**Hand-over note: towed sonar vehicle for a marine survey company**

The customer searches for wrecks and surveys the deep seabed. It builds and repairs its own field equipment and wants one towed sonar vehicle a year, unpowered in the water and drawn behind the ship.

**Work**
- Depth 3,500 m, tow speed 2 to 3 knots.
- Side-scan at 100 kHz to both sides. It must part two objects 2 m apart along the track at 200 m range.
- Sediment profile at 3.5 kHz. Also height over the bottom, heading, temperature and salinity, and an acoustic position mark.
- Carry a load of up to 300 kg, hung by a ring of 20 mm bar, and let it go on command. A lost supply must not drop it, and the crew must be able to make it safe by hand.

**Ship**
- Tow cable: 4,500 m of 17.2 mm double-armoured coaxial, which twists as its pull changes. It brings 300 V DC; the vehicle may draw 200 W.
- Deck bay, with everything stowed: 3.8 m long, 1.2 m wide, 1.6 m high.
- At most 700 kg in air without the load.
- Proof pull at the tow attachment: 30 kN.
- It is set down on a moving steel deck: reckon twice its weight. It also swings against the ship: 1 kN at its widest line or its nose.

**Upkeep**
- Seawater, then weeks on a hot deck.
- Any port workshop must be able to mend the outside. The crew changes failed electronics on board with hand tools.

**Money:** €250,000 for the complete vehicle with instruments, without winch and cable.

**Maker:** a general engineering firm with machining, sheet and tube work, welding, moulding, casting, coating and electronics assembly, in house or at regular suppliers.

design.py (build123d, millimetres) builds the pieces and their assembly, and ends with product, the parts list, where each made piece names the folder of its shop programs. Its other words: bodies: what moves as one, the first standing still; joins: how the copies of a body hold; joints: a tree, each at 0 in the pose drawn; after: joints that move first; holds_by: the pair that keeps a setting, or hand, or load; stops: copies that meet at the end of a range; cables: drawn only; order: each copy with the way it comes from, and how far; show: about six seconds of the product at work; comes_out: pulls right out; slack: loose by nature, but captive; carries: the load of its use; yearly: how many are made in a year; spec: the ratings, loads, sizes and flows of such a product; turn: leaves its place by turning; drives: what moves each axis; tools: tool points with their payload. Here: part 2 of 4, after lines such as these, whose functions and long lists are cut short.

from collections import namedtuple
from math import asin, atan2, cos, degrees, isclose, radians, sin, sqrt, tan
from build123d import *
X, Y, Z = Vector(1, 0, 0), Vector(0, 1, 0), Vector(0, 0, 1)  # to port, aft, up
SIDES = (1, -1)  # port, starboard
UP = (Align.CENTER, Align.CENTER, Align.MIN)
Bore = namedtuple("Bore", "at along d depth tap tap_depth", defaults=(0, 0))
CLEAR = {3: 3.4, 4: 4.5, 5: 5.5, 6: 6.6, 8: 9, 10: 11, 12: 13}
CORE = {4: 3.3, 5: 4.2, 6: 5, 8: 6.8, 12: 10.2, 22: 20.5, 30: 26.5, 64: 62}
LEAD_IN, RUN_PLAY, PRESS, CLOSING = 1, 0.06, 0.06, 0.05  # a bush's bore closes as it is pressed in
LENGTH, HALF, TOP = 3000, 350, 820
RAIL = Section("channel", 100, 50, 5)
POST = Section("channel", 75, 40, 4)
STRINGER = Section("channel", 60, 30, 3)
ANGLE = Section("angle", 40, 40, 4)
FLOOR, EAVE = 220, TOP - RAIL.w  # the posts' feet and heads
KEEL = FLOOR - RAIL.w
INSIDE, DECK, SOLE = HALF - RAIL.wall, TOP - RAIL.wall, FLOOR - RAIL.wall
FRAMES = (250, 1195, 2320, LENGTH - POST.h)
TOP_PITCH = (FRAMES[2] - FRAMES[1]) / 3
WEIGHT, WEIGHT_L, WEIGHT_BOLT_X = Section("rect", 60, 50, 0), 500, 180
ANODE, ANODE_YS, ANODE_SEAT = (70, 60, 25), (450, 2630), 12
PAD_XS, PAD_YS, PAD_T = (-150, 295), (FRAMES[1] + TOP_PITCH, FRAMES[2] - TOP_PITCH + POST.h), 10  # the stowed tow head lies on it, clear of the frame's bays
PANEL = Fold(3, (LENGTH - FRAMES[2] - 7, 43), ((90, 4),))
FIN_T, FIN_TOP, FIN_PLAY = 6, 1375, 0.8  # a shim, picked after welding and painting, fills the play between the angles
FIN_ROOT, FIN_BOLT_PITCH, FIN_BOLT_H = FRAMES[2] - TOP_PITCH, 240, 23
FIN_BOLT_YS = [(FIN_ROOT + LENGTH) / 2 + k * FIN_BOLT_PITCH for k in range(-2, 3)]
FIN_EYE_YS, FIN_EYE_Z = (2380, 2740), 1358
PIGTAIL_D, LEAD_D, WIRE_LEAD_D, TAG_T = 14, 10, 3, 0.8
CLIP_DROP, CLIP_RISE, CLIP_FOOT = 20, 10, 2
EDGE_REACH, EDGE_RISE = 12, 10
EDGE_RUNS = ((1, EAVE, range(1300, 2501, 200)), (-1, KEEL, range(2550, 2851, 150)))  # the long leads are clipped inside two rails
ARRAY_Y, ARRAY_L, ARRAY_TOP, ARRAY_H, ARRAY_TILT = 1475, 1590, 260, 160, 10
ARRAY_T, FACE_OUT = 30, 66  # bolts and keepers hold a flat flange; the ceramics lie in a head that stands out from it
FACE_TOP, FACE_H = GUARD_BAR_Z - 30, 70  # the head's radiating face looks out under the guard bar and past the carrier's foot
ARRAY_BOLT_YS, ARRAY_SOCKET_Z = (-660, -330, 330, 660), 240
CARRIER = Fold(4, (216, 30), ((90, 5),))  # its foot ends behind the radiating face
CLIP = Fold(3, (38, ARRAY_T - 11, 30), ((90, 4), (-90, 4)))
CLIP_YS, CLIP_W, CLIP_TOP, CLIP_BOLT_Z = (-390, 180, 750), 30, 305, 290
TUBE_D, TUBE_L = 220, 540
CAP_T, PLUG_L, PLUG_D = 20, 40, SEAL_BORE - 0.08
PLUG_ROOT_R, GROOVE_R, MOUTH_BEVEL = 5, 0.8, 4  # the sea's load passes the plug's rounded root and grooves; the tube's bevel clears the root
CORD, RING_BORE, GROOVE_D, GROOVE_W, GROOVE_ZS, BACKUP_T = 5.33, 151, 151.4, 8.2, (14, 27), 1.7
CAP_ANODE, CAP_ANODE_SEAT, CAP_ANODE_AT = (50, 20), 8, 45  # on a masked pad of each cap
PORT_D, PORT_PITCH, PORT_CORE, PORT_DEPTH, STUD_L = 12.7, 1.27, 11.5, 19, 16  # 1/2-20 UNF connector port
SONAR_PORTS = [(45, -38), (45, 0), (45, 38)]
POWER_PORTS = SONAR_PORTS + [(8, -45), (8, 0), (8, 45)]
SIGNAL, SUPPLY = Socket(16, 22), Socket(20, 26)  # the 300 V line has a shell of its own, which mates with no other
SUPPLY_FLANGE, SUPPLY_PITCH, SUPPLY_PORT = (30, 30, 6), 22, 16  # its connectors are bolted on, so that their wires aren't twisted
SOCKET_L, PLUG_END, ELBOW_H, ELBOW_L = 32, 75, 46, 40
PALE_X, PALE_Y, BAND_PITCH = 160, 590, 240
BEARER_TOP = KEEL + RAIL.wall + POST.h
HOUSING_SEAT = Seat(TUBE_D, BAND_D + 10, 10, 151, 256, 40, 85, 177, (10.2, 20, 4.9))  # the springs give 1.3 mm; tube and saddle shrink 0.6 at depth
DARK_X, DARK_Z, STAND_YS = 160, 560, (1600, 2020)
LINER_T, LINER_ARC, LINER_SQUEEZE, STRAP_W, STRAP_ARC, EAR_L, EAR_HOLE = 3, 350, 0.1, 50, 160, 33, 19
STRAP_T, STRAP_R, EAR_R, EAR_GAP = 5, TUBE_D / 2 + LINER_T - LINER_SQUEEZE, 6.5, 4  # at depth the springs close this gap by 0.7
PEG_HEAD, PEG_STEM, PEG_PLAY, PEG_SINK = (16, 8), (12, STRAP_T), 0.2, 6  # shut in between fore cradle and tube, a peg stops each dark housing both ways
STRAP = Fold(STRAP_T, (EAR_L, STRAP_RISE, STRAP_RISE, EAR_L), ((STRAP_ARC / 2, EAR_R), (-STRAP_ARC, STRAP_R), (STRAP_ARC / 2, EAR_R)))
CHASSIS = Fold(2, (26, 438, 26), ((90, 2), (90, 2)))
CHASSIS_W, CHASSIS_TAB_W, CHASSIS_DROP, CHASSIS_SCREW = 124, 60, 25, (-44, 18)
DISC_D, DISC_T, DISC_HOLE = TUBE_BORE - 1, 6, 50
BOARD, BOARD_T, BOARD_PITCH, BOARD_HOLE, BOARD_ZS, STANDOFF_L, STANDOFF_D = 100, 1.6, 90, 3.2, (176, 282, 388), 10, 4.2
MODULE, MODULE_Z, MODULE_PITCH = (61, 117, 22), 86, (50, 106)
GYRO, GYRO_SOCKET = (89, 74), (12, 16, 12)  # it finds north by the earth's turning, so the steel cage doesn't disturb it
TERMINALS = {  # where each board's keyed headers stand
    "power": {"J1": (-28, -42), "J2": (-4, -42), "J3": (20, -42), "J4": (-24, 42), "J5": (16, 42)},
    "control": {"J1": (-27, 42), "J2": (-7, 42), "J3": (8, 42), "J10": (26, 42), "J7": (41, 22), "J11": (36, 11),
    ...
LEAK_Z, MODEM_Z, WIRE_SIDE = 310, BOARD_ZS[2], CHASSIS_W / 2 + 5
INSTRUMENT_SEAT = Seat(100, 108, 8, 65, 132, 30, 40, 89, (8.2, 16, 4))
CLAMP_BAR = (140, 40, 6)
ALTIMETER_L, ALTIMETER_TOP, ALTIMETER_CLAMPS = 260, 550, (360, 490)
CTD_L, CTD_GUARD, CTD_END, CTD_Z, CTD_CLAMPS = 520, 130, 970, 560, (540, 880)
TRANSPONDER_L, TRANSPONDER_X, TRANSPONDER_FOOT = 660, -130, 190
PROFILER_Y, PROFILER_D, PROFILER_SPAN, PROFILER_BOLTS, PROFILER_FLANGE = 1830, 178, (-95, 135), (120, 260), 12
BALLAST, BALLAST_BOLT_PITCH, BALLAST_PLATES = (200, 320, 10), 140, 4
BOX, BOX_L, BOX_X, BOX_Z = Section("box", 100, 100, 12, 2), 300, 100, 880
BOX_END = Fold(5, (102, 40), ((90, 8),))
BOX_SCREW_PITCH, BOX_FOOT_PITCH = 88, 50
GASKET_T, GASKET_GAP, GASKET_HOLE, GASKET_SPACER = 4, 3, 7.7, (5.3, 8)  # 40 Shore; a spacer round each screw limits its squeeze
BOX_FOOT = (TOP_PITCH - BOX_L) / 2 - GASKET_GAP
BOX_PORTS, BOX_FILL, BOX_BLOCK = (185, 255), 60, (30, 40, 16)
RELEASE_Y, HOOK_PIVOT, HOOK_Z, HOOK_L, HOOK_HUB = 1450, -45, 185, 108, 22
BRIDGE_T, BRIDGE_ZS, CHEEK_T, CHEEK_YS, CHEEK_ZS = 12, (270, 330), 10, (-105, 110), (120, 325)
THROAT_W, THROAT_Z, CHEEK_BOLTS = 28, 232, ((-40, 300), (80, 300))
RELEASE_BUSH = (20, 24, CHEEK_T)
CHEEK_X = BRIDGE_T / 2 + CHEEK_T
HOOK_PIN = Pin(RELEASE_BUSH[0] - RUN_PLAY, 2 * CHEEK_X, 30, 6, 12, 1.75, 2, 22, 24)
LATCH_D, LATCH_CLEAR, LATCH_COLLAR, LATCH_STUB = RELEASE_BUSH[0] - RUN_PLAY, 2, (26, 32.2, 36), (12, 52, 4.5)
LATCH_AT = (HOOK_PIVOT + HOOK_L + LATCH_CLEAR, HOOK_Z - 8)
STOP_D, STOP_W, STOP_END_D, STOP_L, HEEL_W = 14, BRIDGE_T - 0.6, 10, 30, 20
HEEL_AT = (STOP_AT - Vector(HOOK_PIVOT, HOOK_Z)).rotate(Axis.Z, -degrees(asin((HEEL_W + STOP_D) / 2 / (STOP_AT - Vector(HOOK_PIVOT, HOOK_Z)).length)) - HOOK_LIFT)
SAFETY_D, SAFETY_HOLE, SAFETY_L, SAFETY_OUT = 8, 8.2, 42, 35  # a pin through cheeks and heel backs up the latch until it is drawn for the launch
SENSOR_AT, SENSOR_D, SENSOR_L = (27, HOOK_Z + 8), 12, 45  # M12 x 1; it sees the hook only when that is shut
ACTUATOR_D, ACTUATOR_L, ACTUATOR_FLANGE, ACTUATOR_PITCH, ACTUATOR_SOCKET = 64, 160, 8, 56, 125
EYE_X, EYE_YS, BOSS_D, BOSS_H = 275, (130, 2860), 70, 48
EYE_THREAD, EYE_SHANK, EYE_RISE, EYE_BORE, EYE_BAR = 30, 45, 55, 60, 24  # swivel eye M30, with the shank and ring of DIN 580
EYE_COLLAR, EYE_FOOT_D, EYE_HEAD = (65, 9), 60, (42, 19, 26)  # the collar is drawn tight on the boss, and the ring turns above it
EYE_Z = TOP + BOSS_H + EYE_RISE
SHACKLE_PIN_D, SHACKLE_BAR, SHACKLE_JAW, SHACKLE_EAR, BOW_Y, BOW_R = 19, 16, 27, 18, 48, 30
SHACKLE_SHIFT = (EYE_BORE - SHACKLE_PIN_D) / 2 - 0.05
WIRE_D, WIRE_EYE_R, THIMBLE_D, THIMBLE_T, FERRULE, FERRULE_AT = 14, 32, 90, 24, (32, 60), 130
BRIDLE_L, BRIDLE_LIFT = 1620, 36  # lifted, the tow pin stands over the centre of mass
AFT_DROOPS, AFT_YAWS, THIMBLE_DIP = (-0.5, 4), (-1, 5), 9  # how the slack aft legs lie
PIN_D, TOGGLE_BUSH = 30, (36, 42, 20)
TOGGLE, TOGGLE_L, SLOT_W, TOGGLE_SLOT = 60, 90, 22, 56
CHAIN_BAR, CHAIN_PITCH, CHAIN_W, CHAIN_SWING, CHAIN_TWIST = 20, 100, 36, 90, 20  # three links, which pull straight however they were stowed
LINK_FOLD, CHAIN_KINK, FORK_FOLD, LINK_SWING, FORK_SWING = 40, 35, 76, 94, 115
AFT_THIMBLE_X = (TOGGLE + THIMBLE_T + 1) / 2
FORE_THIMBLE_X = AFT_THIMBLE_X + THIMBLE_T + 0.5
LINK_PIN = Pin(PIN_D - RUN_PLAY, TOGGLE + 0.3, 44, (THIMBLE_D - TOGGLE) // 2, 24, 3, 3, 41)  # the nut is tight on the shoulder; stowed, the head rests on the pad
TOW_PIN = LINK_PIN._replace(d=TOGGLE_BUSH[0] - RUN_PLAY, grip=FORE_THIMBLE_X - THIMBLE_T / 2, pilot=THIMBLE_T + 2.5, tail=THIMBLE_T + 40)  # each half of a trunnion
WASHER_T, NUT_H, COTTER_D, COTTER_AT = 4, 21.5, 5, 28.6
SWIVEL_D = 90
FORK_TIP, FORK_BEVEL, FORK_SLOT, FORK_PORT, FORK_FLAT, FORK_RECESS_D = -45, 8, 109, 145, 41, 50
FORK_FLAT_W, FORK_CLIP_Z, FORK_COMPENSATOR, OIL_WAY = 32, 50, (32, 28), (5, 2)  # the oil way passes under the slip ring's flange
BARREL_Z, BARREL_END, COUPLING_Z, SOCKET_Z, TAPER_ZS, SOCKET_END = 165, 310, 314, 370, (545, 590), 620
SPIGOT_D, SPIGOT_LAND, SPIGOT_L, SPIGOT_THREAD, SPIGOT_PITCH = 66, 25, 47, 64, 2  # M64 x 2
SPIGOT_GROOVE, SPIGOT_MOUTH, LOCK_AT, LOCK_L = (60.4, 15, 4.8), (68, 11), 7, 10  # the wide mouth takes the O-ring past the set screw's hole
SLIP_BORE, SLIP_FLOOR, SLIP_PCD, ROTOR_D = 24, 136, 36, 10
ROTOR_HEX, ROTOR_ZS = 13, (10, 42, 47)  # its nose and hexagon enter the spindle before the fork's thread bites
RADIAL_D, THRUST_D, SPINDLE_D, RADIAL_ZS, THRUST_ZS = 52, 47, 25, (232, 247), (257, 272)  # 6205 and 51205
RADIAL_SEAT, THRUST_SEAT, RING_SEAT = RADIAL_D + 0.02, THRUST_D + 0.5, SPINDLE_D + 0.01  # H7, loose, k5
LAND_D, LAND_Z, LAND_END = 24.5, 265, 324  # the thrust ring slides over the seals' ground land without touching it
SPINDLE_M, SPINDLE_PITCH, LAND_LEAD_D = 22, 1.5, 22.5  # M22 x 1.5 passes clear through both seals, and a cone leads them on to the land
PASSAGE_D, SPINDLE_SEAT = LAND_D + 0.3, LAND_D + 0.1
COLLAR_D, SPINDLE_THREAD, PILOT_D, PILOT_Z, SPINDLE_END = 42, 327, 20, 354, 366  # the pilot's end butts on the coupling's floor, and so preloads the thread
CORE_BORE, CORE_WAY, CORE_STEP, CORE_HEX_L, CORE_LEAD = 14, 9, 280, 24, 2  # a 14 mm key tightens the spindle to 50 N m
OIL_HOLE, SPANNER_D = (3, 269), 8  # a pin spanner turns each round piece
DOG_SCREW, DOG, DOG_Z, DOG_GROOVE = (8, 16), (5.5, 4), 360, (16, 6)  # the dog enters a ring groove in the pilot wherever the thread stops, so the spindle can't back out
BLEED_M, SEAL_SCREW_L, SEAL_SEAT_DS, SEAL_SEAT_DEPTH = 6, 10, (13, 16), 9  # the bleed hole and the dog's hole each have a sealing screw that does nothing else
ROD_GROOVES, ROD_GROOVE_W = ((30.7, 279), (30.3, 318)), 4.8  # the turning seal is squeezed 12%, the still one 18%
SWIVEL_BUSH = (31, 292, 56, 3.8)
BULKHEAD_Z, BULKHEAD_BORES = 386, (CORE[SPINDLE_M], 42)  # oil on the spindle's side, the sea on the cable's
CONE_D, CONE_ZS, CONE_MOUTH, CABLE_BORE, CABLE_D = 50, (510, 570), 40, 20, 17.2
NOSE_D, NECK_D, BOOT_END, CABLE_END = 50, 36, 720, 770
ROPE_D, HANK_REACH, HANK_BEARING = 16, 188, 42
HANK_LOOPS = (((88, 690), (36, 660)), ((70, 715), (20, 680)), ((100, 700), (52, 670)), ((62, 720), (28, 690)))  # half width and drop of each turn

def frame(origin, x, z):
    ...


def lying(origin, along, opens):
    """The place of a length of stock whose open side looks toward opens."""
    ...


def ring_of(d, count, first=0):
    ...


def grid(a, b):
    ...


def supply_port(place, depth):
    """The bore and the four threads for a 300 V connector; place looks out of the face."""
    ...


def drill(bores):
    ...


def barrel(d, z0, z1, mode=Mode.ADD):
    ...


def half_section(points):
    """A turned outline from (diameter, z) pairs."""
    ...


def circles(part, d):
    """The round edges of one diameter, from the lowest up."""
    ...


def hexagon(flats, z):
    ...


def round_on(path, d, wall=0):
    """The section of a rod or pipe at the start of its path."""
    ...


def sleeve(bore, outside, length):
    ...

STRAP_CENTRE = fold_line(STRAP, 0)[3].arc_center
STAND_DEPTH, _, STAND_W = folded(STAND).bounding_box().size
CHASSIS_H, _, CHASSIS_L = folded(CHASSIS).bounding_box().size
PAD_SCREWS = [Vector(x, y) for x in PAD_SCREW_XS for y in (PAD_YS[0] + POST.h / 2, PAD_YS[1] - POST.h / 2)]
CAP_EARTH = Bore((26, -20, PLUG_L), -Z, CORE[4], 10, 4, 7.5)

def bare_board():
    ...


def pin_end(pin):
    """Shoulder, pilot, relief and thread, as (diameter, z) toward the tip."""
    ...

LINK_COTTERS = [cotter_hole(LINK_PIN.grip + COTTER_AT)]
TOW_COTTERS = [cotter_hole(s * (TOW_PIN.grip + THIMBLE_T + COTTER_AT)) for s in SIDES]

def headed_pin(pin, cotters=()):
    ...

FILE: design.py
def bush(bore, outside, length):
    with BuildPart() as part:
        barrel(outside + PRESS, 0, length)
        chamfer(part.edges().filter_by(GeomType.CIRCLE).sort_by(Axis.Z)[-1], 0.5)
        barrel(bore + CLOSING, 0, length, Mode.SUBTRACT)
        chamfer(part.edges().group_by(Axis.Z)[-1].sort_by(SortBy.RADIUS)[0], 0.5)
    return part.part


def make_hook_pin():
    return headed_pin(HOOK_PIN)


def make_stop_pin():
    """Its thick middle keeps it between the cheeks."""
    with BuildPart() as pin:
        Cylinder((STOP_END_D - RUN_PLAY) / 2, STOP_L)
        chamfer(pin.edges().filter_by(GeomType.CIRCLE), LEAD_IN)
        Cylinder(STOP_D / 2, STOP_W)
    return pin.part


def make_release_bush():
    return bush(*RELEASE_BUSH)


# Tow fittings
def make_tow_pin():
    with BuildPart() as pin:
        revolve(half_section([(0, 0), (TOW_PIN.d, 0), *pin_end(TOW_PIN), (0, TOW_PIN.grip + TOW_PIN.tail)]))
        mirror(about=Plane.XY)
        drill(TOW_COTTERS)
    return pin.part


def make_link_pin():
    return headed_pin(LINK_PIN, LINK_COTTERS)


def make_toggle_bush():
    return bush(*TOGGLE_BUSH)


def make_toggle():
    with BuildPart() as toggle:
        with Locations((0, TOGGLE_L / 2, 0)):
            Box(TOGGLE, TOGGLE_L, TOGGLE)
        Cylinder(TOGGLE / 2, TOGGLE, rotation=(0, 90, 0))
        with Locations((0, TOGGLE_L, 0)):
            Cylinder(TOGGLE / 2, TOGGLE)
        with BuildSketch(Plane.YZ):
            SlotCenterPoint((TOGGLE_L + TOGGLE, 0), (TOGGLE_SLOT, 0), SLOT_W)
        extrude(amount=TOGGLE, both=True, mode=Mode.SUBTRACT)
        drill([Bore((-TOGGLE / 2, 0, 0), X, TOGGLE_BUSH[1], TOGGLE), Bore((0, TOGGLE_L, -TOGGLE / 2), Z, PIN_D, TOGGLE), TOGGLE_LOCK])
    return toggle.part


def spigot(z):
    """Land, relief and M64 thread that stand on a shoulder at z."""
    root, land = SPIGOT_THREAD - 1.5 * SPIGOT_PITCH, z + SPIGOT_LAND
    return [(SPIGOT_D - RUN_PLAY, z), (SPIGOT_D - RUN_PLAY, land), (root, land), (root, land + 4), (SPIGOT_THREAD, land + 4), (SPIGOT_THREAD, z + SPIGOT_L - 1.5), (root, z + SPIGOT_L)]


def spigot_seat(z):
    """The bore for it, from the floor of its relief out to its mouth at z."""
    floor, relief, (mouth_d, mouth_l) = z + SPIGOT_L + 8, SPIGOT_THREAD + 0.5, SPIGOT_MOUTH
    return [(relief, floor), (relief, floor - 5), (SPIGOT_THREAD, floor - 5), (SPIGOT_THREAD, z + SPIGOT_LAND + 2), (SPIGOT_D, z + SPIGOT_LAND + 1),
            (SPIGOT_D, z + mouth_l + 3), (mouth_d, z + mouth_l), (mouth_d, z)]


def lock_hole(at, way, wall):
    """An M6 thread through a wall, for a set screw."""
    return Bore(at, way, CORE[6], wall + 6, 6, wall + 3)


def spanner_hole(z, depth=SPANNER_D):
    return Bore((-SWIVEL_D / 2, 0, z), X, SPANNER_D, depth)


LOCKED = [(SPIGOT_D - RUN_PLAY, BARREL_Z + LOCK_AT), (SPIGOT_D - RUN_PLAY, SOCKET_Z + LOCK_AT), (CONE_D - 0.1, sum(CONE_ZS) / 2)]
BARREL_LOCK, *SOCKET_LOCKS = (lock_hole((0, SWIVEL_D / 2, z), -Y, (SWIVEL_D - d) // 2) for d, z in LOCKED)
BLEED_HOLE = Bore((0, SWIVEL_D / 2, DOG_Z), -Y, CORE[BLEED_M], 40, BLEED_M, 23)
DOG_HOLE = Bore((SWIVEL_D / 2, 0, DOG_Z), -X, CORE[DOG_SCREW[0]], 43, DOG_SCREW[0], 39)
SEAL_SEATS = [Bore(b.at, b.along, d, SEAL_SEAT_DEPTH) for b, d in zip((BLEED_HOLE, DOG_HOLE), SEAL_SEAT_DS)]
BARREL_BORES = [BARREL_LOCK, spanner_hole(BARREL_END - 15)]
COUPLING_BORES = [BLEED_HOLE, DOG_HOLE, spanner_hole(SOCKET_Z - 15), *supply_port(Pos(0, 0, BULKHEAD_Z), STUD_L)[1:]]
SOCKET_BORES = [*SOCKET_LOCKS, spanner_hole(CONE_ZS[0] - 30, 26)]  # this one also floods the socket
CHEEK_MIDDLE = (SLOT_W + TOGGLE) / 4
FORK_LOCK = lock_hole((0, CHEEK_MIDDLE, FORK_TIP), Z, -FORK_TIP - PIN_D / 2)
TOGGLE_LOCK = lock_hole((0, TOGGLE_L + TOGGLE / 2, CHEEK_MIDDLE), -Y, (TOGGLE - PIN_D) / 2)
FORK_END = BARREL_Z + SPIGOT_L
SPACER = (RADIAL_D - 6, RADIAL_D - 0.1, RADIAL_ZS[0] - FORK_END - 0.2)
BEARING_SEATS = [(RADIAL_SEAT, RADIAL_ZS[1] + 0.5), (THRUST_D + 1.5, RADIAL_ZS[1] + 0.5), (THRUST_D + 1.5, THRUST_ZS[1] - 7), (THRUST_SEAT, THRUST_ZS[1] - 6), (THRUST_SEAT, THRUST_ZS[1])]
FORK_EARTH = CAP_EARTH._replace(at=(0, -5, SLIP_FLOOR))
SLIP_SCREWS = [Bore((x, y, FORK_END), -Z, CORE[4], 12, 4, 9) for x, y in ring_of(SLIP_PCD, 3)]
FORK_PORTS = [*supply_port(frame((FORK_FLAT, 0, FORK_PORT), Z, X), FORK_FLAT - 4), Bore((-FORK_FLAT, 0, FORK_PORT), X, PORT_CORE, FORK_FLAT - 4, PORT_D, PORT_DEPTH)]
FORK_CLIP_HOLE, FORK_CLIP_FLAT = Bore((0, FORK_FLAT, FORK_CLIP_Z), -Y, CORE[8], 26, 8, 21), (FORK_CLIP_Z + CLIP_DROP / 2, CLIP_DROP + 24)  # the flat's middle and width
# Oil reaches the bearings by the first hole; air leaves by the second, and round the dog's groove to the bleed screw
SPINDLE_BORES = [Bore((0, LAND_D / 2, OIL_HOLE[1]), -Y, OIL_HOLE[0], LAND_D / 2 - 3), Bore((0, DOG_GROOVE[0] / 2, DOG_Z), -Y, OIL_HOLE[0], DOG_GROOVE[0] + 2)]
DOG_GROOVE_ZS = (DOG_Z - DOG_GROOVE[1] / 2, DOG_Z + DOG_GROOVE[1] / 2)


def spigot_groove(z):
    d, start, width = SPIGOT_GROOVE
    return half_section([(d, z + start), (SWIVEL_D, z + start), (SWIVEL_D, z + start + width), (d, z + start + width)])


def rod_groove(d, z):
    barrel(d, z, z + ROD_GROOVE_W, Mode.SUBTRACT)


def make_swivel_fork():
    with BuildPart() as fork:
        revolve(half_section([(0, FORK_TIP), (SWIVEL_D - 2 * FORK_BEVEL, FORK_TIP), (SWIVEL_D, FORK_TIP + FORK_BEVEL), (SWIVEL_D, BARREL_Z - 1), (SWIVEL_D - 2, BARREL_Z),
                              *spigot(BARREL_Z), (SLIP_BORE, FORK_END), (SLIP_BORE, SLIP_FLOOR), (0, SLIP_FLOOR)]))
        revolve(spigot_groove(BARREL_Z), mode=Mode.SUBTRACT)
        with BuildSketch(Plane.YZ):
            SlotCenterPoint((0, FORK_TIP), (0, FORK_SLOT), SLOT_W)
        extrude(amount=SWIVEL_D, both=True, mode=Mode.SUBTRACT)
        drill([Bore((0, -SWIVEL_D / 2, 0), Y, PIN_D, SWIVEL_D), FORK_LOCK, FORK_EARTH, FORK_CLIP_HOLE, *SLIP_SCREWS, *FORK_PORTS])
        drill([Bore((0, s * TOGGLE / 2, 0), Y * s, FORK_RECESS_D, 20) for s in SIDES])  # a seat for the pin's head and one for its nut
        for out, z, width in ((X, FORK_PORT, FORK_FLAT_W), (-X, FORK_PORT, FORK_FLAT_W), (Y, *FORK_CLIP_FLAT)):  # for connector, compensator and clip
            with Locations(Plane(out * FORK_FLAT + Z * z, x_dir=Z, z_dir=out)):
                Box(width, SWIVEL_D, SWIVEL_D, align=UP, mode=Mode.SUBTRACT)
        with Locations((0, 0, FORK_END - OIL_WAY[1])):
            Box(OIL_WAY[0], SWIVEL_D, OIL_WAY[1], align=UP, mode=Mode.SUBTRACT)
    return fork.part


def make_swivel_barrel():
    with BuildPart() as part:
        revolve(half_section([(SWIVEL_D - 2, BARREL_Z), (SWIVEL_D, BARREL_Z + 1), (SWIVEL_D, BARREL_END - 1), (SWIVEL_D - 2, BARREL_END),
                              (SWIVEL_BUSH[0] + 2, BARREL_END), (SWIVEL_BUSH[0], BARREL_END - 1), SWIVEL_BUSH[:2], (PASSAGE_D, SWIVEL_BUSH[1]),
                              (PASSAGE_D, THRUST_ZS[1]), *reversed(BEARING_SEATS), (RADIAL_SEAT, FORK_END + 9), (RADIAL_D + 2, FORK_END + 8), *spigot_seat(BARREL_Z)]))
        rod_groove(*ROD_GROOVES[0])
        drill(BARREL_BORES)
    return part.part


def make_swivel_bush():
    seat_d, seat_z, flange_d, flange_t = SWIVEL_BUSH
    with BuildPart() as part:
        barrel(seat_d + PRESS, seat_z + 1, BARREL_END)
        chamfer(part.edges().sort_by(Axis.Z)[0], 0.5)
        barrel(flange_d, BARREL_END, BARREL_END + flange_t)
        barrel(LAND_D + RUN_PLAY + CLOSING, seat_z, COUPLING_Z, Mode.SUBTRACT)
    return part.part


SPINDLE_OUTLINE = [(SPINDLE_D - 2, RADIAL_ZS[0]), (RING_SEAT, RADIAL_ZS[0] + 1), (RING_SEAT, RADIAL_ZS[1]), (31, RADIAL_ZS[1]), (31, RADIAL_ZS[1] + 2),
                   (COLLAR_D, RADIAL_ZS[1] + 2), (COLLAR_D, THRUST_ZS[0]), (RING_SEAT, THRUST_ZS[0]), (RING_SEAT, LAND_Z), (LAND_D, LAND_Z + 1),
                   (LAND_D, LAND_END), (LAND_LEAD_D, SPINDLE_THREAD), (PILOT_D, SPINDLE_THREAD), (PILOT_D, SPINDLE_THREAD + 2 * SPINDLE_PITCH),
                   (SPINDLE_M, SPINDLE_THREAD + 2 * SPINDLE_PITCH), (SPINDLE_M, PILOT_Z - 1), (PILOT_D, PILOT_Z), (PILOT_D, SPINDLE_END - 0.5), (PILOT_D - 1, SPINDLE_END)]


def make_swivel_spindle():
    with BuildPart() as spindle:
        revolve(half_section([(CORE_BORE, RADIAL_ZS[0] + CORE_LEAD), (CORE_BORE + 2 * CORE_LEAD, RADIAL_ZS[0]), *SPINDLE_OUTLINE,
                              (CORE_WAY, SPINDLE_END), (CORE_WAY, CORE_STEP), (CORE_BORE, CORE_STEP)]))
        extrude(hexagon(CORE_BORE, RADIAL_ZS[0]), CORE_HEX_L, dir=Z, mode=Mode.SUBTRACT)
        with Locations((0, 0, DOG_GROOVE_ZS[0])):
            add(sleeve(DOG_GROOVE[0], LAND_D, DOG_GROOVE[1]), mode=Mode.SUBTRACT)
        drill(SPINDLE_BORES)
    return spindle.part


def make_bearing_spacer():
    return sleeve(*SPACER)


THREAD_RELIEF = (SPINDLE_M + 0.5, PILOT_Z - 2, PILOT_Z + 1)


def make_swivel_coupling():
    (oil_d, sea_d), (relief_d, relief_z, relief_end) = BULKHEAD_BORES, THREAD_RELIEF
    with BuildPart() as coupling:
        revolve(half_section([(SWIVEL_D - 2, COUPLING_Z), (SWIVEL_D, COUPLING_Z + 1), (SWIVEL_D, SOCKET_Z - 1), (SWIVEL_D - 2, SOCKET_Z), *spigot(SOCKET_Z),
                              (sea_d, SOCKET_Z + SPIGOT_L), (sea_d, BULKHEAD_Z), (SUPPLY_PORT, BULKHEAD_Z), (SUPPLY_PORT, BULKHEAD_Z - STUD_L - 1),
                              (CORE_WAY, BULKHEAD_Z - STUD_L - 1), (CORE_WAY, SPINDLE_END), (oil_d, SPINDLE_END), (oil_d, relief_end),
                              (relief_d, relief_end), (relief_d, relief_z), (SPINDLE_M, relief_z), (SPINDLE_M, SPINDLE_THREAD + 1),
                              (SPINDLE_SEAT, SPINDLE_THREAD), (SPINDLE_SEAT, COUPLING_Z + 1), (LAND_D + 2, COUPLING_Z)]))
        rod_groove(*ROD_GROOVES[1])
        drill(COUPLING_BORES + SEAL_SEATS)
    return coupling.part


def make_cable_socket():
    with BuildPart() as socket:
        revolve(half_section([(SWIVEL_D - 2, SOCKET_Z), (SWIVEL_D, SOCKET_Z + 1), (SWIVEL_D, TAPER_ZS[0]), (NOSE_D, TAPER_ZS[1]), (NECK_D, TAPER_ZS[1]),
                              (NECK_D, SOCKET_END - 1), (NECK_D - 2, SOCKET_END), (CABLE_BORE, SOCKET_END), (CABLE_BORE, CONE_ZS[1]), (CONE_D, CONE_ZS[1]),
                              (CONE_D, SOCKET_Z + SPIGOT_L + 9), (CONE_D + 2, SOCKET_Z + SPIGOT_L + 8), *spigot_seat(SOCKET_Z)]))
        drill(SOCKET_BORES)
    return socket.part


def make_armour_cone():
    with BuildPart() as cone:
        revolve(half_section([(CONE_MOUTH, CONE_ZS[0]), (CONE_D - 0.1, CONE_ZS[0]), (CONE_D - 0.1, CONE_ZS[1] - 1), (CONE_D - 2, CONE_ZS[1]), (CABLE_BORE, CONE_ZS[1])]))
    return cone.part


# Bought: rigging
def make_eye_bolt():
    collar_d, collar_h = EYE_COLLAR
    with BuildPart() as bolt:
        barrel(collar_d, 0, collar_h)
        Box(EYE_FOOT_D, collar_d + 1, collar_h, align=UP, mode=Mode.INTERSECT)  # flats for a spanner
        barrel(EYE_THREAD, -EYE_SHANK, EYE_HEAD[1])
        barrel(*EYE_HEAD)
    return bolt.part


def make_eye_ring():
    foot, (head_d, head_z, top) = EYE_COLLAR[1], EYE_HEAD
    with BuildPart() as ring:
        with Locations((0, 0, EYE_RISE)):
            Torus((EYE_BORE + EYE_BAR) / 2, EYE_BAR / 2, rotation=(0, -90, 0))
        revolve(half_section([(0, 0), (EYE_FOOT_D, 0), (EYE_FOOT_D, head_z), (head_d + 8, top), (0, top)]))
        split(bisect_by=Plane.XY.offset(foot))
        barrel(EYE_THREAD + RUN_PLAY, foot, top, Mode.SUBTRACT)
        barrel(head_d + 0.4, head_z - RUN_PLAY, EYE_RISE, Mode.SUBTRACT)
    return ring.part


def pear(mouth, start, centre, radius):
    """An open loop in the XY plane: two straights from (+-mouth, start) that run into an arc round (0, centre)."""
    reach = Vector(-mouth, centre - start)
    turn = degrees(asin(radius / reach.length))
    x, y, _ = Vector(mouth, start) + reach.rotate(Axis.Z, -turn) * cos(radians(turn))
    return Wire([Edge.make_line((mouth, start), (x, y)), Edge.make_three_point_arc((x, y), (0, centre + radius), (-x, y)), Edge.make_line((-x, y), (-mouth, start))])


def make_shackle():
    ear_x = (SHACKLE_JAW + SHACKLE_EAR) / 2
    bow = pear(ear_x - 1, 12, BOW_Y, BOW_R)
    with BuildPart() as shackle:
        with GridLocations(2 * ear_x, 0, 2, 1):
            Cylinder(SHACKLE_PIN_D, SHACKLE_EAR, rotation=(0, 90, 0))
        sweep(round_on(bow, SHACKLE_BAR), bow)
        drill([Bore((-2 * ear_x, 0, 0), X, SHACKLE_PIN_D, 4 * ear_x)])
    return shackle.part


SHACKLE_HALF = SHACKLE_JAW / 2 + SHACKLE_EAR


def make_shackle_pin():
    with BuildPart() as pin:
        Cylinder(SHACKLE_PIN_D / 2, 2 * SHACKLE_HALF, rotation=(0, 90, 0))
        with Locations(Plane.YZ.offset(SHACKLE_HALF)):
            Cylinder(15, 5, align=UP)
            Box(22, 9, 26, align=UP)
        drill([Bore((SHACKLE_HALF + 16, 0, -5), Z, 8, 10)])
    return pin.part


TOW_Z = DECK + PAD_T + SWIVEL_D / 2
DROOP = degrees(asin((EYE_Z - TOW_Z) / BRIDLE_L))
TOW_Y = EYE_YS[0] + BRIDLE_L * cos(radians(DROOP))
BOW_REACH = SHACKLE_SHIFT + BOW_Y
EYE_SET = BOW_R + WIRE_EYE_R - (SHACKLE_BAR + WIRE_D) / 2 - 0.05  # from the middle of a shackle's bow to the middle of the wire's eye
AFT_SPAN = Vector(0, EYE_YS[0] - EYE_YS[1], 0) + (Y * BRIDLE_L).rotate(Axis.X, BRIDLE_LIFT - DROOP)  # from the aft eyes to the tow pin, under tow
FORE_RUN = Vector(EYE_X - FORE_THIMBLE_X, BOW_REACH - BRIDLE_L)  # each leg, taut, from its thimble to its shackle's bow
AFT_RUN = Vector(EYE_X - AFT_THIMBLE_X, BOW_REACH - AFT_SPAN.length)


def thimble_end(way, bore, ferrule_at):
    """Wire rope swaged round a solid thimble."""
    with BuildPart() as end:
        Cylinder(THIMBLE_D / 2, THIMBLE_T, rotation=(0, 90, 0))
        with Locations(Plane(way * 25 - X * (25 * way.X), z_dir=way)):
            Cylinder(WIRE_D / 2, ferrule_at - 25, align=UP)
        with Locations(Plane(way * ferrule_at, z_dir=way)):
            Cylinder(FERRULE[0] / 2 - 3, FERRULE[1])
        drill([Bore((-THIMBLE_T, 0, 0), X, bore, 2 * THIMBLE_T)])
    return end.part

def make_wire_eye():
    loop = pear(WIRE_D / 2 + 0.5, 25 - FERRULE_AT, 0, WIRE_EYE_R)
    with BuildPart() as eye:
        with Locations((0, -FERRULE_AT, 0)):
            Cylinder(FERRULE[0] / 2 + 1, FERRULE[1], rotation=(90, 0, 0))
        sweep(round_on(loop, WIRE_D), loop)
    return eye.part


def eye_at(bow, way):
    """The place of a wire's eye that reaches a shackle's bow along way."""
    return frame(bow - way * EYE_SET, Z, Z.cross(way))


def make_fore_leg():
    way = FORE_RUN.normalized()
    with BuildPart() as leg:
        add(thimble_end(way, TOW_PIN.thread + 0.2, FERRULE_AT + 40))
        with Locations(Plane(way * (FERRULE_AT + 45), z_dir=way)):
            Cylinder(WIRE_D / 2, FORE_RUN.length - EYE_SET - 2 * FERRULE_AT - 45, align=UP)
        add(eye_at(FORE_RUN, way) * make_wire_eye())
    return leg.part


def make_aft_thimble():
    return thimble_end(AFT_RUN.normalized(), TOGGLE_BUSH[0] + 2, FERRULE_AT - 40)


def make_chain_link():
    r = (CHAIN_W + CHAIN_BAR) / 2
    with BuildPart() as link:
        with BuildSketch(mode=Mode.PRIVATE) as middle:
            SlotCenterToCenter(CHAIN_PITCH - CHAIN_W, 2 * r, rotation=90)
        path = middle.wire()
        sweep(round_on(path, CHAIN_BAR), path)
    return link.part


def make_rope_hank():
    """A tag line, hitched round an eye boss and hung in a hank."""
    neck, pitch = -150, ROPE_D + 1
    with BuildPart() as hank:
        Torus((BOSS_D + ROPE_D) / 2, ROPE_D / 2, rotation=(0, 0, 180))
        with Locations((BOSS_D / 2 + ROPE_D - 2, 0, 0)):
            Cylinder(ROPE_D - 3, 2 * ROPE_D, rotation=(90, 0, 0))
        with BuildLine(Plane.XZ) as tail:
            FilletPolyline((BOSS_D / 2 + ROPE_D + 2, 0), (HANK_REACH, 0), (HANK_REACH, neck + 60), radius=45)
        sweep(round_on(tail.wire(), ROPE_D), tail.wire())
        turns = [(d, neck + z + k * ROPE_D) for k in range(4) for d, z in ((92, 0), (102, 5), (102, 11))]
        revolve(Pos(HANK_REACH, 0) * half_section([(0, neck), *turns, (92, neck + 64), (70, neck + 84), (30, neck + 96), (0, neck + 96)]), Axis((HANK_REACH, 0, 0), Z))
        for layer, loops in enumerate(HANK_LOOPS):
            for gap, (half, drop) in zip((1.5 * pitch, 0.5 * pitch), loops):
                with BuildLine(Plane.YZ.offset(HANK_REACH + (layer - 1.5) * pitch)) as bight:
                    for s in SIDES:
                        Bezier((s * gap, neck + 5), (s * gap, neck - 60), (s * half, neck - 20), (s * half, half - drop))
                    ThreePointArc((half, half - drop), (0, -drop), (-half, half - drop))
                sweep(round_on(bight.wire(), ROPE_D - 1), bight.wire())
    return hank.part


def make_tow_cable_end():
    with BuildPart() as cable:
        revolve(half_section([(0, CONE_ZS[0]), (CONE_MOUTH, CONE_ZS[0]), (CABLE_BORE, CONE_ZS[1]), (CABLE_D, CONE_ZS[1]), (CABLE_D, CABLE_END), (0, CABLE_END)]))
    return cable.part


def make_bend_restrictor():
    neck, bore = NECK_D - 1, CABLE_D - 0.5  # it is stretched over both
    with BuildPart() as boot:
        revolve(half_section([(neck, TAPER_ZS[1]), (NOSE_D, TAPER_ZS[1]), (NOSE_D - 2, SOCKET_END), (24, BOOT_END), (bore, BOOT_END), (bore, SOCKET_END), (neck, SOCKET_END)]))
    return boot.part


def make_slip_ring_stator():
    with BuildPart() as stator:
        barrel(22, -30, 0)
        barrel(44, 0, 3)
        barrel(ROTOR_D + 0.1, -10, 3, Mode.SUBTRACT)
        drill([Bore((x, y, 0), Z, CLEAR[4], 3) for x, y in ring_of(SLIP_PCD, 3)])
    return stator.part


def make_slip_ring_rotor():
    """Its hexagon has 1 mm of play in the spindle's, which so turns it with no side load."""
    start, end, nose = ROTOR_ZS
    with BuildPart() as rotor:
        barrel(ROTOR_D, -9.9, start)
        extrude(hexagon(ROTOR_HEX, start), end - start, dir=Z)
        revolve(half_section([(0, end), (ROTOR_HEX, end), (ROTOR_HEX - 5, nose), (0, nose)]))
    return rotor.part


def compensator(d, length):
    with BuildPart() as part:
        add(make_port_plug())
        barrel(d, 6, 6 + length)
        barrel(3, 2 + length, 6 + length, Mode.SUBTRACT)
    return part.part


def make_dog_screw():
    d, length = DOG_SCREW
    with BuildPart() as screw:
        add(set_screw(d, length - DOG[1]))
        barrel(DOG[0], -length, DOG[1] - length)
    return screw.part


# Bought: connectors and instruments
def make_connector():
    with BuildPart() as connector:
        barrel(PORT_D, -STUD_L, 0)
        extrude(hexagon(22, 0), 10)
        barrel(SIGNAL.d, 10, SOCKET_L)
    return connector.part


def make_supply_connector():
    with BuildPart() as connector:
        with BuildSketch():
            RectangleRounded(*SUPPLY_FLANGE[:2], 4)
            with GridLocations(SUPPLY_PITCH, SUPPLY_PITCH, 2, 2):
                Circle(CLEAR[4] / 2, mode=Mode.SUBTRACT)
        extrude(amount=SUPPLY_FLANGE[2])
        barrel(SUPPLY_PORT - 0.2, -STUD_L, 0)
        barrel(SUPPLY.d, 0, SOCKET_L)
    return connector.part


def cable_plug(socket):
    d, grip = socket
    with BuildPart() as plug:
        revolve(half_section([(d, 14), (grip, 14), (grip, 42), (grip - 4, 44), (d - 4, PLUG_END), (0, PLUG_END), (0, SOCKET_L), (d, SOCKET_L)]))
    return plug.part


def make_elbow_plug():
    with BuildPart() as plug:
        barrel(SUPPLY.sleeve, 14, ELBOW_H + 12)
        barrel(SUPPLY.d, 14, SOCKET_L, Mode.SUBTRACT)
        with Locations(Plane((0, 0, ELBOW_H), z_dir=X)):
            Cylinder(9, ELBOW_L, align=UP)
    return plug.part


def make_port_plug():
    with BuildPart() as plug:
        barrel(PORT_D, -STUD_L, 0)
        extrude(hexagon(19, 0), 6)
    return plug.part


def make_hook_sensor():
    with BuildPart() as sensor:
        barrel(SENSOR_D, 0, SENSOR_L)
        extrude(hexagon(17, CHEEK_T), 4, dir=Z)
    return sensor.part


def make_safety_pin():
    with BuildPart() as pin:
        barrel(SAFETY_D - RUN_PLAY, -SAFETY_L, 0)
        chamfer(pin.edges().sort_by(Axis.Z)[0], LEAD_IN)
        barrel(14, 0, 16)
        with Locations((0, 0, 26)):
            Torus(13, 1.2, rotation=(90, 0, 0))
    return pin.part


END_SOCKET = Rot(180, 0, 0)
ARRAY_SOCKET = Pos(ARRAY_TOP - ARRAY_SOCKET_Z, 0) * END_SOCKET
PROFILER_SOCKET = Pos(0, 0, PROFILER_SPAN[1])
ACTUATOR_PORT = frame((-ACTUATOR_D / 2 + 4, 0, ACTUATOR_SOCKET), Z, -X)


def instrument(length, head):
    """A pressure case with its connector under z = 0 and its sensing head beyond length."""
    d = INSTRUMENT_SEAT.d
    with BuildPart() as case:
        revolve(half_section([(0, 0), (d - 4, 0), (d, 2), (d, 17), (d - 2, 18), (d, 19), (d, length - 2), (d - 4, length), *[(a, length + z) for a, z in head]]))
        add(END_SOCKET * make_connector())
    return case.part


def make_altimeter():
    return instrument(ALTIMETER_L - 30, [(92, 0), (92, 26), (84, 30), (0, 30)])


def make_transponder():
    return instrument(TRANSPONDER_L, [(44, 0), (44, 20), (64, 26), (64, 80), (44, 92), (0, 92)])


def make_ctd_probe():
    with BuildPart() as probe:
        add(instrument(CTD_L, [(92, 0), (92, CTD_GUARD), (84, CTD_GUARD), (84, 4), (24, 4), (24, 90), (0, 90)]))
        with Locations((0, 0, CTD_L + CTD_GUARD / 2)):
            for size in ((100, 44), (44, 100)):  # the guard's windows
                Box(*size, CTD_GUARD - 40, mode=Mode.SUBTRACT)
        barrel(24, CTD_L, CTD_L + 90)
    return probe.part


def make_profiler_transducer():
    with BuildPart() as transducer:
        barrel(PROFILER_D, *PROFILER_SPAN)
        fillet(transducer.edges().filter_by(GeomType.CIRCLE), 10)
        with BuildSketch():
            RectangleRounded(PROFILER_D + 12, PROFILER_BOLTS[1] + 40, 20)
            with Locations(grid(*PROFILER_BOLTS)):
                Circle(CLEAR[10] / 2, mode=Mode.SUBTRACT)
        extrude(amount=PROFILER_FLANGE)
        add(PROFILER_SOCKET * make_connector())
    return transducer.part


ARRAY_INSERTS = [Bore((ARRAY_TOP - KEEL - RAIL.w / 2, y, 0), Z, 10, 25) for y in ARRAY_BOLT_YS]


def make_sonar_array():
    with BuildPart() as array:
        with BuildSketch(Plane.XZ) as section:
            Rectangle(ARRAY_H, ARRAY_T, align=Align.MIN)
            with Locations((ARRAY_TOP - FACE_TOP, 0)):
                Polygon((0, 0), (FACE_H, 0), (FACE_H, FACE_OUT - FACE_H * tan(radians(ARRAY_TILT))), (0, FACE_OUT), align=None)
            fillet(section.vertices().filter_by_position(Axis.Y, 1, FACE_OUT), 5)
        extrude(amount=ARRAY_L / 2, both=True)
        drill(ARRAY_INSERTS)
        add(ARRAY_SOCKET * make_connector())
    return array.part


def make_actuator_case():
    with BuildPart() as case:
        with BuildSketch():
            RectangleRounded(ACTUATOR_PITCH + 16, ACTUATOR_PITCH + 16, 8)
            with GridLocations(ACTUATOR_PITCH, ACTUATOR_PITCH, 2, 2):
                Circle(CLEAR[6] / 2, mode=Mode.SUBTRACT)
        extrude(amount=ACTUATOR_FLANGE)
        barrel(ACTUATOR_D, 0, ACTUATOR_L)
        barrel(LATCH_COLLAR[0] + 2, 0, 4.2, Mode.SUBTRACT)
        barrel(20.1, 0, 30.1, Mode.SUBTRACT)
        add(ACTUATOR_PORT * make_connector())
    return case.part


def make_actuator_output():
    stub_d, _, flat = LATCH_STUB
    with BuildPart() as hub:
        barrel(20, 5, 30)
        with BuildSketch():
            Circle(stub_d / 2)
            with Locations((flat + 0.02, 0)):
                Rectangle(stub_d, stub_d, align=(Align.MIN, Align.CENTER), mode=Mode.SUBTRACT)
        extrude(amount=21, mode=Mode.SUBTRACT)
    return hub.part


MODULE_INSERTS = [Bore((x, y, 0), Z, 3, 8) for x, y in grid(*MODULE_PITCH)]


def make_module():
    with BuildPart() as module:
        Box(*MODULE, align=UP)
        fillet(module.edges().filter_by(Axis.Z), 3)
        drill(MODULE_INSERTS)
    return module.part


def make_attitude_sensor():
    with BuildPart() as sensor:
        add(bare_board())
        barrel(GYRO[0], 0, GYRO[1])
        chamfer(sensor.edges().sort_by(Axis.Z)[-1], 3)
        with Locations(TERMINALS["attitude"]["J1"][:2]):
            Box(*GYRO_SOCKET, align=UP)
    return sensor.part


def pad(length, width, height):
    with BuildPart() as part:
        Box(length, width, height, align=UP)
        fillet(part.edges().filter_by(Axis.Z), 3)
    return part.part


def make_leak_probe():
    return pad(14, 20, 48)


def make_desiccant():
    return pad(110, 60, 18)


def make_terminal_block():
    with BuildPart() as block:
        Box(*BOX_BLOCK, align=UP)
        barrel(CLEAR[4], 0, BOX_BLOCK[2], Mode.SUBTRACT)
        barrel(8, 4, BOX_BLOCK[2], Mode.SUBTRACT)
    return block.part


def make_earth_tag():
    with BuildPart() as tag:
        with BuildSketch():
            Circle(4)
            Rectangle(12, 4, align=(Align.MIN, Align.CENTER))
            Circle(CLEAR[4] / 2, mode=Mode.SUBTRACT)
        extrude(amount=TAG_T)
    return tag.part


def make_anode():
    with BuildPart() as anode:
        with BuildSketch():
            RectangleRounded(*ANODE[:2], 8)
        extrude(amount=ANODE[2], taper=8)
        barrel(CLEAR[10], 0, ANODE[2], Mode.SUBTRACT)
        barrel(30, ANODE_SEAT, ANODE[2], Mode.SUBTRACT)
    return anode.part


def make_cap_anode():
    with BuildPart() as anode:
        add(sleeve(CLEAR[8], *CAP_ANODE))
        barrel(15, CAP_ANODE_SEAT, CAP_ANODE[1], Mode.SUBTRACT)
    return anode.part


def make_cable_clip():
    with BuildPart() as clip:
        with BuildSketch(Plane.XZ):
            with Locations((-10, 0)):
                Rectangle(CLIP_DROP + 10, CLIP_FOOT, align=Align.MIN)
            with Locations((CLIP_DROP, CLIP_RISE)):
                Circle(CLIP_RISE - 0.2)
                Circle(PIGTAIL_D / 2, mode=Mode.SUBTRACT)
        extrude(amount=8, both=True)
        barrel(CLEAR[8], 0, CLIP_FOOT, Mode.SUBTRACT)
    return clip.part


def make_edge_clip():
    with BuildPart() as clip:
        with BuildSketch(Plane.XZ):
            with Locations((EDGE_REACH - 4, 0)):
                Rectangle(18, RAIL.wall + 2)
            Rectangle(20, RAIL.wall, align=(Align.MIN, Align.CENTER), mode=Mode.SUBTRACT)
            with Locations((EDGE_REACH, EDGE_RISE)):
                Circle(LEAD_D / 2 + 2)
                Circle(LEAD_D / 2 + 0.2, mode=Mode.SUBTRACT)
        extrude(amount=7, both=True)
    return clip.part


# Bought: standard parts
FLATS = {5: 8, 8: 13, 10: 16, 12: 18, 24: 36}


def hex_bolt(d, length):
    with BuildPart() as bolt:
        barrel(d, -length, 0)
        extrude(hexagon(FLATS[d], 0), {8: 5.3, 10: 6.4, 12: 7.5}[d])
    return bolt.part


def cap_screw(d, length):
    head, key = {3: (5.5, 2.5), 4: (7, 3), 5: (8.5, 4), 6: (10, 5), 8: (13, 6)}[d]
    with BuildPart() as screw:
        barrel(d, -length, 0)
        barrel(head, 0, d)
        extrude(hexagon(key, d / 2), d, mode=Mode.SUBTRACT)
    return screw.part


def countersunk_screw(d, length):
    head = 2.24 * d
    with BuildPart() as screw:
        revolve(half_section([(0, 0), (head, 0), (d, (d - head) / 2), (d, -length), (0, -length)]))
        extrude(hexagon(5, -d / 2), d, dir=Z, mode=Mode.SUBTRACT)
    return screw.part


def set_screw(d, length):
    with BuildPart() as screw:
        barrel(d, -length, 0)
        extrude(hexagon(d / 2, -d / 2), d, mode=Mode.SUBTRACT)
    return screw.part


def lock_nut(d):
    body, height = {5: (4.7, 6.2), 8: (6.8, 9.2), 10: (8.4, 11.4), 12: (10.8, 14.4)}[d]
    with BuildPart() as nut:
        extrude(hexagon(FLATS[d], 0), body)
        barrel(0.87 * FLATS[d], body, height)
        barrel(d, 0, height, Mode.SUBTRACT)
    return nut.part


def make_pin_nut():
    with BuildPart() as nut:
        extrude(hexagon(FLATS[LINK_PIN.thread], 0), NUT_H)
        barrel(LINK_PIN.thread, 0, NUT_H, Mode.SUBTRACT)
    return nut.part


def make_split_pin():
    r = LINK_PIN.thread / 2
    with BuildPart() as pin:
        Cylinder(COTTER_D / 2 - 0.05, 2 * r + 3, rotation=(90, 0, 0))
        with Locations((0, r + COTTER_D, 0)):
            Cylinder(COTTER_D, COTTER_D + 0.4)
            Cylinder(2, COTTER_D + 0.4, mode=Mode.SUBTRACT)
        with Locations((0, -r - 1.2, 0)):  # its legs, spread after fitting
            Box(30, 2.3, COTTER_D + 0.4)
    return pin.part


def dowel(d, length):
    with BuildPart() as pin:
        barrel(d, 0, length)
        chamfer(pin.edges().filter_by(GeomType.CIRCLE), d / 10)
    return pin.part


def o_ring(bore, cord):
    with BuildPart() as ring:
        Torus((bore + cord) / 2, cord / 2)
    return ring.part


def make_backup_ring():
    """As fitted: its back beds into the groove's round corner."""
    with BuildPart() as ring:
        add(sleeve(GROOVE_D, PLUG_D, BACKUP_T))
        fillet(circles(ring, GROOVE_D)[-1], GROOVE_R)
    return ring.part


# Places
def along(z):
    return Pos(0, 0, z)


def facing(origin, out):
    return Plane(origin, z_dir=out).location


def behind(bolts, grip):
    return [p * along(-grip) * FLIP for p in bolts]


def across(y, top):
    return lying((-INSIDE, y, top - POST.w / 2), X, Y)


def placed(piece, places):
    return [p * piece for p in places]


FLIP = Rot(180, 0, 0)
TOP_YS = (FRAMES[0], *(FRAMES[1] + k * TOP_PITCH for k in range(3)), FRAMES[3])
LOWER_YS = (*FRAMES, *STAND_YS)
BOX_YS = (FRAMES[2], FRAMES[2] + TOP_PITCH)
BAND_YS = [PALE_Y - s * BAND_PITCH / 2 for s in SIDES]
STRINGER_X, STRINGER_Z = 110, DECK - POST.wall - STRINGER.w / 2
BEAM_X = POST.w / 2 - POST.wall
EYES = [Pos(s * EYE_X, y, TOP) for y in EYE_YS for s in SIDES]
CORNERS = [Pos(s * (HALF - RAIL.h), y + LENGTH - EYE_YS[1], z + RAIL.wall / 2) * Rot(0, 90 - 90 * s, 0) * along(-RAIL.wall / 2)
           for y, z in ((EYE_YS[0], EAVE), (EYE_YS[1], EAVE), (EYE_YS[1], DECK)) for s in SIDES]
DARK_Y = sum(STAND_YS) / 2 + STAND_DEPTH / 2
HOUSINGS = [frame((PALE_X, PALE_Y + TUBE_L / 2, BEARER_TOP + HOUSING_SEAT.centre), Z, -Y),  # power and telemetry
            *(frame((s * DARK_X, DARK_Y - TUBE_L / 2, DARK_Z), Z, Y) for s in SIDES)]  # side-scan sonar, profiler
CAPS = [h * end for h in HOUSINGS for end in (along(0), along(TUBE_L) * FLIP)]
TRAYS = [h * frame((-CHASSIS_DROP, 0, PLUG_L), Z, X) for h in HOUSINGS]
SLOTS = [[t * Pos(z, 0, STANDOFF_L - CHASSIS.t) for z in BOARD_ZS] for t in TRAYS]
BOARD_POSTS = [slot * Pos(u, v) for slot in (*SLOTS[0], *SLOTS[1], *SLOTS[2][:2]) for u, v in grid(BOARD_PITCH, BOARD_PITCH)]
DISC_SCREWS = [h * Pos(CHASSIS_SCREW[0], s * CHASSIS_SCREW[1], PLUG_L + CHASSIS_L + DISC_T) for h in HOUSINGS for s in SIDES]
STRAP_SEATS = [Pos(s * DARK_X, y + STAND_DEPTH / 2, DARK_Z) for s in SIDES for y in STAND_YS]
PEGS = [p * along(-sqrt(STRAP_R ** 2 - (PEG_HEAD[0] / 2) ** 2)) for p in STRAP_SEATS[::2]]
HOUSING_SEATS = [Pos(PALE_X, y, BEARER_TOP) for y in BAND_YS]
CLAMP_SEATS = [*(frame((0, FRAMES[0] - CLAMP_BAR[2], z), X, -Y) for z in ALTIMETER_CLAMPS),
               *(frame((BEAM_X + CLAMP_BAR[2], y, CTD_Z), Z, X) for y in CTD_CLAMPS),
               *(frame((TRANSPONDER_X, FRAMES[3] - CLAMP_BAR[2], z), X, -Y) for z in (SOLE + 12, DECK - POST.w - 12))]
STAND_OFF = CLAMP_BAR[2] + INSTRUMENT_SEAT.centre
ALTIMETER = frame((0, FRAMES[0] - STAND_OFF, ALTIMETER_TOP), X, -Z)
CTD = frame((BEAM_X + STAND_OFF, CTD_END, CTD_Z), X, -Y)
TRANSPONDER = Pos(TRANSPONDER_X, FRAMES[3] - STAND_OFF, TRANSPONDER_FOOT)
LEDGES = [Pos(p.position) * along(-drop - CLAMP_BAR[2]) for p, drop in ((ALTIMETER, ALTIMETER_L), (TRANSPONDER, 0))]
PROFILER = Pos(0, PROFILER_Y, BEARER_TOP)
ARRAYS = [frame((s * (HALF + CARRIER.t), ARRAY_Y, ARRAY_TOP), -Z, X * s) for s in SIDES]
KEEPERS = [frame((s * (HALF + CARRIER.t), ARRAY_Y + y, CLIP_TOP), -Z, X * s) for s in SIDES for y in CLIP_YS]
BOX_Y = BOX_YS[0] + POST.h / 2 + BOX_FOOT + GASKET_GAP
BOX_FACES = [frame((BOX_X, BOX_Y, BOX_Z), -Z, -Y), frame((BOX_X, BOX_Y + BOX_L, BOX_Z), -Z, Y)]
BLOCK = Pos(BOX_X, BOX_Y + BOX_FILL, BOX_Z - BOX.h / 2 + BOX.wall)
FIN_CLIP = frame((FIN_T / 2, FIN_EYE_YS[1], FIN_EYE_Z), -Z, X)
EDGE_CLIPS = [frame((s * (HALF - RAIL.h), y, z + RAIL.wall / 2), X * s, Z) for s, z, ys in EDGE_RUNS for y in ys]
RELEASE = frame((0, RELEASE_Y, HOOK_Z), Y, X)
HOOK = RELEASE * Pos(HOOK_PIVOT, 0)
LATCH = RELEASE * Pos(LATCH_AT[0], LATCH_AT[1] - HOOK_Z)
ACTUATOR = LATCH * along(CHEEK_X)
SAFETY_PIN = HOOK * Pos(HEEL_AT) * along(-CHEEK_X) * FLIP
HOOK_SENSOR = RELEASE * Pos(SENSOR_AT[0], SENSOR_AT[1] - HOOK_Z, -BRIDGE_T / 2) * FLIP
BRIDLE = Pos(0, EYE_YS[0], EYE_Z) * Rot(-DROOP, 0, 0)
SHACKLES = [*(BRIDLE * Rot(0, 90 - 90 * s, 0) * Pos(EYE_X, SHACKLE_SHIFT) for s in SIDES),
            *(frame((s * EYE_X, EYE_YS[1], EYE_Z), X * s, Z * -s) * Rot(s * droop, 0, 0) * Pos(0, SHACKLE_SHIFT) for s, droop in zip(SIDES, AFT_DROOPS))]
AFT_WAYS = [AFT_RUN.normalized().rotate(Axis.Z, -yaw) for yaw in AFT_YAWS]
AFT_EYES = [p * eye_at(Y * BOW_Y, way) for p, way in zip(SHACKLES[2:], AFT_WAYS)]
TOW = Pos(0, TOW_Y, TOW_Z)
AFT_THIMBLES = [TOW * Rot(THIMBLE_DIP, 0, 0) * Rot(0, 90 - 90 * s, 0) * Pos(AFT_THIMBLE_X, 0) for s in SIDES]
LINK = TOW * Pos(0, TOGGLE_L) * Rot(0, 0, -LINK_FOLD)
END_LINK, MIDDLE_LINK = CHAIN_PITCH - (PIN_D + CHAIN_BAR) / 2 - 0.05, CHAIN_PITCH + CHAIN_BAR  # from a pin to the middle link's bar, and from bar to bar
FIRST_KINK = LINK * Pos(0, END_LINK) * Rot(0, 0, -CHAIN_KINK)
SECOND_KINK = FIRST_KINK * Pos(0, MIDDLE_LINK) * Rot(0, 0, -CHAIN_KINK)
FORK = SECOND_KINK * Pos(0, END_LINK) * Rot(0, 0, -FORK_FOLD)
CHAIN = [LINK * Pos(0, (CHAIN_PITCH - PIN_D) / 2), FIRST_KINK * Pos(0, MIDDLE_LINK / 2) * Rot(0, 90, 0), SECOND_KINK * Pos(0, END_LINK - (CHAIN_PITCH - PIN_D) / 2)]
SWIVEL = FORK * frame((0, 0, 0), -X, Y)
PINS = [*(TOW * frame((0, 0, 0), Y * s, X * s) for s in SIDES), *(p * along(-TOGGLE / 2) for p in (LINK, FORK))]
PIN_ENDS = [p * along(TOW_PIN.grip + THIMBLE_T) for p in PINS[:2]] + [p * along(LINK_PIN.grip) for p in PINS[2:]]
FORK_SOCKET = SWIVEL * frame((FORK_FLAT, 0, FORK_PORT), -Z, X)
FORK_CLIP = SWIVEL * frame(FORK_CLIP_HOLE.at, Z, Y)
ELBOW = FORK_SOCKET * Rot(0, 0, degrees(atan2(FORK_FLAT + CLIP_RISE, FORK_PORT - FORK_CLIP_Z - CLIP_DROP)))  # it is keyed to point at the clip
CORE_SOCKET = SWIVEL * along(BULKHEAD_Z)
CAP_SOCKETS = [[h * Pos(x, y, -CAP_T) * FLIP for x, y in ports] for h, ports in zip(HOUSINGS, (POWER_PORTS, SONAR_PORTS, SONAR_PORTS))]
BOX_SOCKETS = [Pos(BOX_X, BOX_Y + z, BOX_Z + BOX.h / 2) for z in BOX_PORTS]
CONNECTORS = sum(CAP_SOCKETS, [])[1:]
INLETS, OUTLETS = [CAP_SOCKETS[0][0], BOX_SOCKETS[0], CORE_SOCKET], [BOX_SOCKETS[1], FORK_SOCKET]  # inlets have pins and outlets sockets, so no bare pin is ever live
SUPPLY_SOCKETS = INLETS + OUTLETS
CAP_ANODES = [c * Pos(s * CAP_ANODE_AT, 0, -CAP_T) * FLIP for c, s in zip(CAPS, (-1, 1) * 3)]
MODEM = TRAYS[0] * Pos(MODEM_Z, 0, -CHASSIS.t) * FLIP
MODULES = [*(t * Pos(MODULE_Z, 0) for t in TRAYS), MODEM]
UNIT_SOCKETS = {"altimeter": ALTIMETER * END_SOCKET, "ctd": CTD * END_SOCKET, "transponder": TRANSPONDER * END_SOCKET, "profiler": PROFILER * PROFILER_SOCKET,
                "release": ACTUATOR * ACTUATOR_PORT, "port": ARRAYS[0] * ARRAY_SOCKET, "starboard": ARRAYS[1] * ARRAY_SOCKET}
PLUGS = [*CONNECTORS, *UNIT_SOCKETS.values()]
LOCKS = [*(SWIVEL * facing((0, d / 2 + LOCK_L, z), Y) for d, z in LOCKED), SWIVEL * facing((0, CHEEK_MIDDLE, -LINK_PIN.d / 2 - LOCK_L), -Z),
         TOW * facing((0, TOGGLE_L + LINK_PIN.d / 2 + LOCK_L, CHEEK_MIDDLE), Y)]
SEAL_SCREWS = [SWIVEL * facing(b.at, -b.along) * along(-b.depth) for b in SEAL_SEATS]
EARTHS = [HOUSINGS[0] * Pos(CAP_EARTH.at), BLOCK * Pos(0, BOX_PORTS[0] - BOX_FILL), SWIVEL * frame(FORK_EARTH.at, Y, Z)]

FIN_BOLTS = [facing((FIN_T / 2 + ANGLE.wall, y, DECK + FIN_BOLT_H), X) for y in FIN_BOLT_YS]
STRAP_BOLTS = [p * FLIP * Pos(s * (STRAP_CENTRE.X - EAR_HOLE), 0, EAR_GAP / 2 + STRAP.t) for p in STRAP_SEATS for s in SIDES]
SLEEVES = behind(STRAP_BOLTS, STRAP.t)
ANODES = [frame((s * (HALF + skin), y, TOP - RAIL.w / 2), Y, X * s) for y, skin in zip(ANODE_YS, (0, PANEL.t)) for s in SIDES]
ARRAY_BOLTS = [facing((s * INSIDE, ARRAY_Y + y, KEEL + RAIL.w / 2), X * -s) for s in SIDES for y in ARRAY_BOLT_YS]
PROFILER_SCREWS = [PROFILER * Pos(x, y, PROFILER_FLANGE) for x, y in grid(*PROFILER_BOLTS)]
BALLAST_BOLTS = [Pos(x - PALE_X, PALE_Y + y, BEARER_TOP + BALLAST_PLATES * BALLAST[2]) for x, y in grid(BALLAST_BOLT_PITCH, BAND_PITCH)]
WEIGHT_BOLTS = [Pos(s * WEIGHT_BOLT_X, POST.h / 2, FLOOR - WEIGHT.w) * FLIP for s in SIDES]
KEEPER_BOLTS = [p * Pos(CLIP_TOP - CLIP_BOLT_Z, 0, CLIP.t) for p in KEEPERS]
FOOT_BOLTS = [Pos(BOX_X + s * BOX_FOOT_PITCH / 2, y + POST.h / 2, DECK + BOX_END.t) for y in BOX_YS for s in SIDES]
CHEEK_SCREWS = [facing((CHEEK_X, RELEASE_Y + y, z), X) for y, z in CHEEK_BOLTS]
ANODE_WASHERS = behind(ANODES[:2], RAIL.wall) + behind(ANODES[2:], RAIL.wall + PANEL.t)
HOUSING_LEGS = behind([p * Pos(s * HOUSING_SEAT.span / 2, 0) for p in HOUSING_SEATS for s in SIDES], POST.wall)
INSTRUMENT_LEGS = {name: behind([p * Pos(s * INSTRUMENT_SEAT.span / 2, 0) for p in CLAMP_SEATS[2 * k:2 * k + 2] for s in SIDES], CLAMP_BAR[2])
                   for k, name in enumerate(("Altimeter", "CTD probe", "Transponder"))}
PAD_BOLTS = [Pos(p) * along(DECK + PAD_T) for p in PAD_SCREWS]
